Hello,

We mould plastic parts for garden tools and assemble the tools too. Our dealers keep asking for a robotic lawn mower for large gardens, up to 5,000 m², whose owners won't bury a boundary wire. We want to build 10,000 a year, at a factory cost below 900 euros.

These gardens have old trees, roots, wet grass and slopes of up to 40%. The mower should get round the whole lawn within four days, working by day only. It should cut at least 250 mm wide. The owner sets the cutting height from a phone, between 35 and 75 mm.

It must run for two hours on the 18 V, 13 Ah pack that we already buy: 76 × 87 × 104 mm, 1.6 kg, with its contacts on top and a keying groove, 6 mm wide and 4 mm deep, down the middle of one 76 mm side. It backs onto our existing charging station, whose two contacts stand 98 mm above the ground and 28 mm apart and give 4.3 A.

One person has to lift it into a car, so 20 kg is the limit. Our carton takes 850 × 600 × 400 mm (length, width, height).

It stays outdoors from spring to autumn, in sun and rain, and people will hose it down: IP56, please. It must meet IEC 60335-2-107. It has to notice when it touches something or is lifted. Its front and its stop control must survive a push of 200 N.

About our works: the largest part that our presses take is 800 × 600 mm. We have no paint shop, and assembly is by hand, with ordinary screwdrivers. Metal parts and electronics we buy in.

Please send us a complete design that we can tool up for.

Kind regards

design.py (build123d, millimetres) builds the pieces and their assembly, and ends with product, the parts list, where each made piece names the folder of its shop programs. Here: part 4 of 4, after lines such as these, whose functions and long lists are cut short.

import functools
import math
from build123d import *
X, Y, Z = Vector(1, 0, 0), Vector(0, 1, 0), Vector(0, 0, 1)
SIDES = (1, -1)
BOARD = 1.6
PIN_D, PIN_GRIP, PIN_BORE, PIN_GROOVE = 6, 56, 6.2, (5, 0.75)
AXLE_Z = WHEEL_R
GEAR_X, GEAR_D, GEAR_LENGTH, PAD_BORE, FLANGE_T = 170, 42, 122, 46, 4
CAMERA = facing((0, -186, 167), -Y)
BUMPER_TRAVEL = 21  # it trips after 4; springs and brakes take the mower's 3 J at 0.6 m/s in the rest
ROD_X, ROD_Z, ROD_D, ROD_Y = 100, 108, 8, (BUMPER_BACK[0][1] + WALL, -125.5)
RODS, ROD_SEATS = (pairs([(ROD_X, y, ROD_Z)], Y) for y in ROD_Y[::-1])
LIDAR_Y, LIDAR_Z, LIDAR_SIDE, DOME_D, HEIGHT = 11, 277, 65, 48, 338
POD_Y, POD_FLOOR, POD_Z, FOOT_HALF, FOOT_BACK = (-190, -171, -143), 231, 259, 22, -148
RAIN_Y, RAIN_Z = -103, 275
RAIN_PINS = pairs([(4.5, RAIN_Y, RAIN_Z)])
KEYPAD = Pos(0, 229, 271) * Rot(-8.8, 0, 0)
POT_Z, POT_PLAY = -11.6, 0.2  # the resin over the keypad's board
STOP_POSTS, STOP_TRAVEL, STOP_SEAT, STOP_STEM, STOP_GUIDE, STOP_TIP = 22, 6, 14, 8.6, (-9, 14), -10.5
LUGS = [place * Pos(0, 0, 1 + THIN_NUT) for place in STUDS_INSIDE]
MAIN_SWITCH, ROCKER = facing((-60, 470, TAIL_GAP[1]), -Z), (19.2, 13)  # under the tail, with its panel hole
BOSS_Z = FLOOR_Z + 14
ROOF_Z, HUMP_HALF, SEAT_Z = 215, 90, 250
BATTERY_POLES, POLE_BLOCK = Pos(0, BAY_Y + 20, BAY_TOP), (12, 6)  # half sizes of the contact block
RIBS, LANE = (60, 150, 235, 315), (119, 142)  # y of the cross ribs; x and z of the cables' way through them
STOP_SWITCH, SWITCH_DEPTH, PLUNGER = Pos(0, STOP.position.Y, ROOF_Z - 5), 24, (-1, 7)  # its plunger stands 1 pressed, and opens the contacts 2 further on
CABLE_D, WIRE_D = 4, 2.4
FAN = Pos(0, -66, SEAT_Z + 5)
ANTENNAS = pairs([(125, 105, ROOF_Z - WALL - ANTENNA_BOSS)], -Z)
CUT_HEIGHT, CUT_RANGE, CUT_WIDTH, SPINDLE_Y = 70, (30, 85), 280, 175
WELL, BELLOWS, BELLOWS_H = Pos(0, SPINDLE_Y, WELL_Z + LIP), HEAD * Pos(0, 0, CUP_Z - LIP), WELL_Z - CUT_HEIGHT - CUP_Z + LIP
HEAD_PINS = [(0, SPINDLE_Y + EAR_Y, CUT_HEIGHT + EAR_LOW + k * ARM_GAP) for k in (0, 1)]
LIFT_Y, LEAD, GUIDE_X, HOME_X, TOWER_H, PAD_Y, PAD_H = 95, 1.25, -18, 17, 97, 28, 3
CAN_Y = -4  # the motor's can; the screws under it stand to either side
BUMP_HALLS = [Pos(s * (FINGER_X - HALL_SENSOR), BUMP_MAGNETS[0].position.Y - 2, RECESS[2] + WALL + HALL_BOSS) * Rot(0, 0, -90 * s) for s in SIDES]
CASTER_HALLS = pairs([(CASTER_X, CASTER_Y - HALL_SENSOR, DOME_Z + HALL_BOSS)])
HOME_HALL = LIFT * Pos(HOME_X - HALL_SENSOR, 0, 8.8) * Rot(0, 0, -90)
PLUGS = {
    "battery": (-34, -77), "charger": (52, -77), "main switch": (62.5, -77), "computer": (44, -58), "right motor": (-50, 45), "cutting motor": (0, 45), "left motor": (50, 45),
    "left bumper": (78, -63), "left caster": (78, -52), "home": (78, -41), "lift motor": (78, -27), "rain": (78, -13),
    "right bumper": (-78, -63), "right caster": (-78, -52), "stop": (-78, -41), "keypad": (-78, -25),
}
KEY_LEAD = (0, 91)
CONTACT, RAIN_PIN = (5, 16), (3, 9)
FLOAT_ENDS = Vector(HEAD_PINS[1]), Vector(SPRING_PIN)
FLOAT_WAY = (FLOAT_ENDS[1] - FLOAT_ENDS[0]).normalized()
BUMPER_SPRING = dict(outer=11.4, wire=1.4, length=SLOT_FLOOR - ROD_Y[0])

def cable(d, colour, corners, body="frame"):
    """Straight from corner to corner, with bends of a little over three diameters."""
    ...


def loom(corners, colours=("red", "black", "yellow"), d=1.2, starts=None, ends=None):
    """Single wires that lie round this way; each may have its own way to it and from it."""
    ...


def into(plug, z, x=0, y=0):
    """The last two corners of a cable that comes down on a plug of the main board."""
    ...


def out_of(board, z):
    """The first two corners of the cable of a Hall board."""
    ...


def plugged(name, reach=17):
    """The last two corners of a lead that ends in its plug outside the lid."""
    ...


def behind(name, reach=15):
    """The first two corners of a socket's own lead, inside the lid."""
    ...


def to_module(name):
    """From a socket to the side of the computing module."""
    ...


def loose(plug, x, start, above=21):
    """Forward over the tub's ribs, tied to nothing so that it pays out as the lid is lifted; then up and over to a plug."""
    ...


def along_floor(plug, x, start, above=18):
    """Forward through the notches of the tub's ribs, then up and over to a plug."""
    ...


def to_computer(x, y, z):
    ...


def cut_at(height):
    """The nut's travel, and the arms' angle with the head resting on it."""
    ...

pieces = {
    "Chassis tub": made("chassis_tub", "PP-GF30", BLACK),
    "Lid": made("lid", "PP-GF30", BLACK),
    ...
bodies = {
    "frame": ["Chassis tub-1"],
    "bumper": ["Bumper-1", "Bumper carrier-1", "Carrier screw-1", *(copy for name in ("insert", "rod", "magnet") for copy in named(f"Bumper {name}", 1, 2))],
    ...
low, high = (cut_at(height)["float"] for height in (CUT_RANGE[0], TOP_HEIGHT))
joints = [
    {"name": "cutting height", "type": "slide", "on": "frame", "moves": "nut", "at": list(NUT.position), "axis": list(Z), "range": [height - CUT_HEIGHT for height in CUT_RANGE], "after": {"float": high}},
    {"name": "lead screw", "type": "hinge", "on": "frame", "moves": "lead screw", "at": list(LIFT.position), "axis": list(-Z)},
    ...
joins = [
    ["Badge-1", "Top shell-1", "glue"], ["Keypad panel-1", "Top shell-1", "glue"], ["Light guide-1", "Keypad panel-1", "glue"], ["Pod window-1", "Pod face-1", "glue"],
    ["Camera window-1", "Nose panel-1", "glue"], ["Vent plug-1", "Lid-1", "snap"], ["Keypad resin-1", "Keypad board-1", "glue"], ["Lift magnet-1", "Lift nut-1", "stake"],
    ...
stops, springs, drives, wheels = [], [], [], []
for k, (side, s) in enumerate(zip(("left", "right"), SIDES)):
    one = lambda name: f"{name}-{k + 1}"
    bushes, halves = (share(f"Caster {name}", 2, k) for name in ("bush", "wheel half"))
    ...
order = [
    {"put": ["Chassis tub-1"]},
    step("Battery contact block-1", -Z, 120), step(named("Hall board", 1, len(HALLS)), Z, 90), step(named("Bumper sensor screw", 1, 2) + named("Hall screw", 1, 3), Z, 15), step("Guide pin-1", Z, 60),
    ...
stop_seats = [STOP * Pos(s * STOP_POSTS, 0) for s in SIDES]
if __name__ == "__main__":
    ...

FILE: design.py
    # Rails: FUSED, 18 V (21 V full) from the pack's protection board through its contact block and a 20 A fuse; the dock charges it at 21 V 4.3 A through a fuse and an ideal diode, with a bleeder on the contacts.
    # BAT, from FUSED through two MOSFETs that the main switch turns on: 6.5 A mean, 14 A with all motors at their rating, 25 A for a second. Switched off, the mower draws under 0.2 mA.
    # 3V3, 0.3 A, from a TPS5430 and 12 V, 0.05 A, for the gate drivers from an L7812 on the main board; 5 V for cameras and blower and 18 V for the lidar come from the computing module (1.2 A in all).
    # Drive motors (2.8 A, 6 A peak) and cutting motor (7 A, 12 A peak): three half bridges each (IR2104, two 60 V MOSFETs, a shunt); one cable each carries the phases and the Hall encoder.
    # The cutting motor has 1.5 mm2 and two pins a phase, a thermistor, and a spring brake that takes 9 W to let go and 3 W to stay off. Lift motor (0.3 A, 1 A peak): a DRV8871, with its encoder in the same cable; the lead screw locks itself.
    # Stop button: it opens both closed contacts of the stop switch, and so does a broken wire. Either clears a latch that only the start key sets again; the controller reads both.
    # Without the latch every bridge is shut, whatever the controller does: the wheels' windings are shorted; the disc's brake loses its current and stops it in about 1.2 s, helped by a 0.82 ohm resistor and then by the shorted windings, with 12 A at most.
    # Bumper (Hall boards 1, 2), lifted casters (3, 4), lowest cut (5), rain pins and keypad go to inputs of the controller; lidar, cameras and antennas to the computing module.
    lane, poles, lying = LANE[0], (BATTERY_POLES * Pos(0, -POLE_BLOCK[1], 6)).position, ROOF_Z + 3
    key_lead = [(KEYPAD * Pos(KEY_LEAD[0] - run, KEY_LEAD[1] + run / 3, POT_Z - run / 3)).position for run in (0, 24)]
    rain_pins = [[(place * Pos(0, 0, -RAIN_PIN[1])).position, (place.position.X, RAIN_Y, 252 - s * 1.3)] for place, s in zip(RAIN_PINS, SIDES)]
    lugs = [[(place * Pos(0, along, 1.8)).position for along in (13, 22)] for place in LUGS]
    tabs = [[(MAIN_SWITCH * Pos(s * 3.5, 0, -along)).position for along in (22, 70)] for s in SIDES]
    tail = dict(colours=("red", "black", "brown", "brown"), d=WIRE_D)
    cutting = cable(7, "black", [(-12, SPINDLE_Y, 207), (-42, SPINDLE_Y, 207)], "head")
    cutting["through"] += cable(7, "black", [(-72, 95, 222), (-72, 45, 224), *into("cutting motor", 224)])["through"]

    cables = [
        cutting,
        cable(3, "black", [(66, LIFT_Y + CAN_Y, BOSS_Z + TOWER_H + 1), (66, LIFT_Y + CAN_Y, 219), (66, 20, 216), (56, -27, 210), *into("lift motor", 210)]),
        *loom([*out_of(HOME_HALL, 170), (36, 123, 170), (lane - 4, 123, 170), (lane - 4, 85, LANE[1]), *along_floor("home", lane - 4, 0)[1:]]),
        # From the lid to the main board, each long enough to plug in with the lid 100 up
        cable(3.5, "black", [*((STOP_SWITCH * Pos(x, 0, -SWITCH_DEPTH - z)).position for x, z in ((0, 0), (0, 12), (-60, 12))), (-75, 335, 166), *loose("stop", -114, 300)]),
        cable(CABLE_D, "black", [*behind("keypad"), (-62, 215, 180), *loose("keypad", -106, 180)]),
        cable(3, "black", [*behind("rain"), (62, 130, 190), (99, 100, 185), *loose("rain", 99, 60)]),
        *loom([*behind("tail"), (62, 255, 180), (132, 215, 163), (132, -77, 163), (132, -77, 206), (84, -77, 208)], **tail,
              ends=[into(plug, z, x) for plug, z, x in (("charger", 208, -2), ("charger", 211, 2), ("main switch", 208, -1.25), ("main switch", 205, 1.25))]),
        cable(CABLE_D, "black", [*to_computer(30, 20, 222)[::-1], (-58, 20, 222), (-58, -40, 220), (20, -58, 218), *into("computer", 218)]),
        *[cable(CABLE_D, "black", to_module(name)) for name in ("fan", "lidar", "camera", "pod")],
        # Outside the lid; the leads from the shell lie in loops on its roof
        cable(3, "black", [(20, FAN.position.Y + 12, 260), (100, FAN.position.Y + 12, 254), (146, -40, 235), *plugged("fan")]),
        cable(CABLE_D, "black", [(4.5, LIDAR_Y, LIDAR_Z), (4.5, LIDAR_Y, 263), (4.5, 58.5, 263), (96, 58.5, 261), (146, 62, 236), *plugged("lidar")]),
        cable(CABLE_D, "black", [(0, CAMERA.position.Y + 9, 169), (0, -145, 169), (-70, -132, 205), (-118, -112, 232), (-146, -60, 234), *plugged("camera")]),
        cable(CABLE_D, "black", [(0, POD_Y[1] + 1, POD_Z), (0, -160, POD_Z - 4), (0, -160, 212), (-30, -128, 224), (-104, -100, 222), (-108, -40, lying), (-108, 70, lying), (-146, 70, 233), *plugged("pod")]),
        cable(CABLE_D, "black", [*key_lead, (-102, 345, 231), (-100, 280, lying), (-100, 110, lying), (-144, 110, lying), (-146, 170, 226), *plugged("keypad")]),
        *loom([(22, -100, 252), (60, -94, 250), (106, -88, 240), (108, -40, lying), (108, 210, lying), (144, 210, lying), (146, 165, 228), *plugged("rain")], ("white", "white"), WIRE_D, rain_pins),
        *loom([(30, 452, 200), (60, 420, 222), (112, 385, 222), (146, 310, 226), *plugged("tail")], **tail, starts=lugs + tabs),
    ]
    for k, (side, s) in enumerate(zip(("left", "right"), SIDES)):
        pole, y = s * 3.6, PLUGS[f"{side} bumper"][1]
        cables += [
            cable(3, ("red", "black")[k], [poles + X * pole, (pole, -45, poles.Z), (pole - 21, -70, poles.Z), (pole - 21, -98, poles.Z), (pole - 21, -98, 212), *into("battery", 212, pole)]),
            cable(5, "black", [(s * 58, 0, AXLE_Z + GEAR_D / 2 - 2), (s * 58, 0, 162), (s * 60, 79, 162), (s * 60, 79, 213), *into(f"{side} motor", 213)]),
            *loom([*out_of(BUMP_HALLS[k], 150), (s * ROD_X, y, 180), (s * ROD_X, y, 206), *into(f"{side} bumper", 206)]),
            *loom([*out_of(CASTER_HALLS[k], 198), (s * (lane + 4), 343, 198), (s * (lane + 4), 343, 150), *along_floor(f"{side} caster", s * (lane + 4), 325)]),
            cable(1.2, "grey", [(ANTENNAS[k] * Pos(0, 35, BOARD)).position, (ANTENNAS[k] * Pos(0, 35, BOARD + 5)).position, (s * 84, 12, 206), (s * 72, 10, 228), *to_computer(s * 34, 10, 228)]),
        ]
    product = {
        "name": "robotic lawn mower",
        "yearly": 10000,
        "pieces": pieces,
        "bodies": bodies,
        "joins": joins,
        "joints": joints,
        "stops": stops + [
            {"joint": "bumper", "at": 0, "between": ["Bumper rod-1", "Apron-1"]}, {"joint": "bumper", "at": BUMPER_TRAVEL, "between": ["Bumper carrier-1", "Apron-1"]},
            {"joint": "float", "at": low, "between": ["Motor cup-1", "Stop pad-1"]}, {"joint": "float", "at": high, "between": ["Grass barrier-1", "Chassis tub-1"]},
            *[{"joint": "cutting height", "at": height - CUT_HEIGHT, "between": ["Lift nut-1", stop]} for height, stop in zip(CUT_RANGE, ("Chassis tub-1", "Lift tower-1"))],
            {"joint": "stop button", "at": 0, "between": ["Stop washer-1", "Top shell-1"]}, {"joint": "stop button", "at": STOP_TRAVEL, "between": ["Stop button-1", "Top shell-1"]},
        ],
        "loops": [{"between": ["upper arm", "head"], "at": HEAD_PINS[1], "axis": list(X)}],
        # The gearmotor turns the screw, and the screw drives the nut; the drive is stated at the nut
        "couples": [{"follows": "lead screw", "drive": "cutting height", "ratio": 360 / LEAD, "between": ["Lead screw-1", "Lift nut-1"]}],
        "followers": [{"joint": "stop switch", "between": ["Stop switch plunger-1", "Stop button-1"], "toward": -1}],
        "springs": springs + [
            {"copy": "Bellows-1", "from": ["head", list(BELLOWS.position)], "to": ["frame", list(WELL.position)]},
            {"copy": "Float spring-1", "from": ["head", list(FLOAT_ENDS[0] + FLOAT_WAY * PIN_D / 2)], "to": ["frame", list(FLOAT_ENDS[1] - FLOAT_WAY * PIN_D / 2)]},
            *[{"copy": f"Bumper spring-{k + 1}", "from": ["bumper", list(seat.position)], "to": ["frame", list(seat.position + Y * BUMPER_SPRING["length"])]} for k, seat in enumerate(ROD_SEATS)],
            *[{"copy": f"Stop spring-{k + 1}", "from": ["frame", list(seat.position)], "to": ["stop button", list(seat.position + Z * STOP_SEAT)]} for k, seat in enumerate(stop_seats)],
        ],
        "drives": drives + [
            {"joint": "spindle", "by": ["Cutting motor-1", "Cutting motor shaft-1"], "rated": 0.35, "peak": 0.6, "speed": 16800},
            {"joint": "cutting height", "by": ["Lift gearmotor-1", "Lift motor shaft-1"], "rated": 120, "peak": 200, "speed": 3},
        ],
        "rolls": {"along": list(-Y), "wheels": wheels},
        "cables": cables,
        "order": order,
        "show": [
            {"move": cut_at(CUT_RANGE[1]), "seconds": 0.8},
            {"move": cut_at(CUT_HEIGHT), "seconds": 0.5},
            {"move": {**cut_at(35), "spindle": 720}, "seconds": 0.7},
            {"move": {"roll": 700, "spindle": 4320}, "seconds": 3, "steady": True},
            {"move": {"bumper": BUMPER_TRAVEL, "spindle": 4680}, "seconds": 0.3},
            {"move": {"bumper": 0, "left caster.turn": 180, "right caster.turn": 180, "roll": 600, "spindle": 5400}, "seconds": 0.9},
        ],
        "spec": {"size": [508, 730, 338], "grams": 17000, "volts": 18, "watts": 117, "ip": 56, "run_hours": 2, "use": "outdoor", "rpm": 2800,
                 "loads": [{"joint": "left wheel", "newton_metres": 12}, {"joint": "bumper", "newtons": 200}, {"joint": "stop button", "newtons": 200}]},
    }
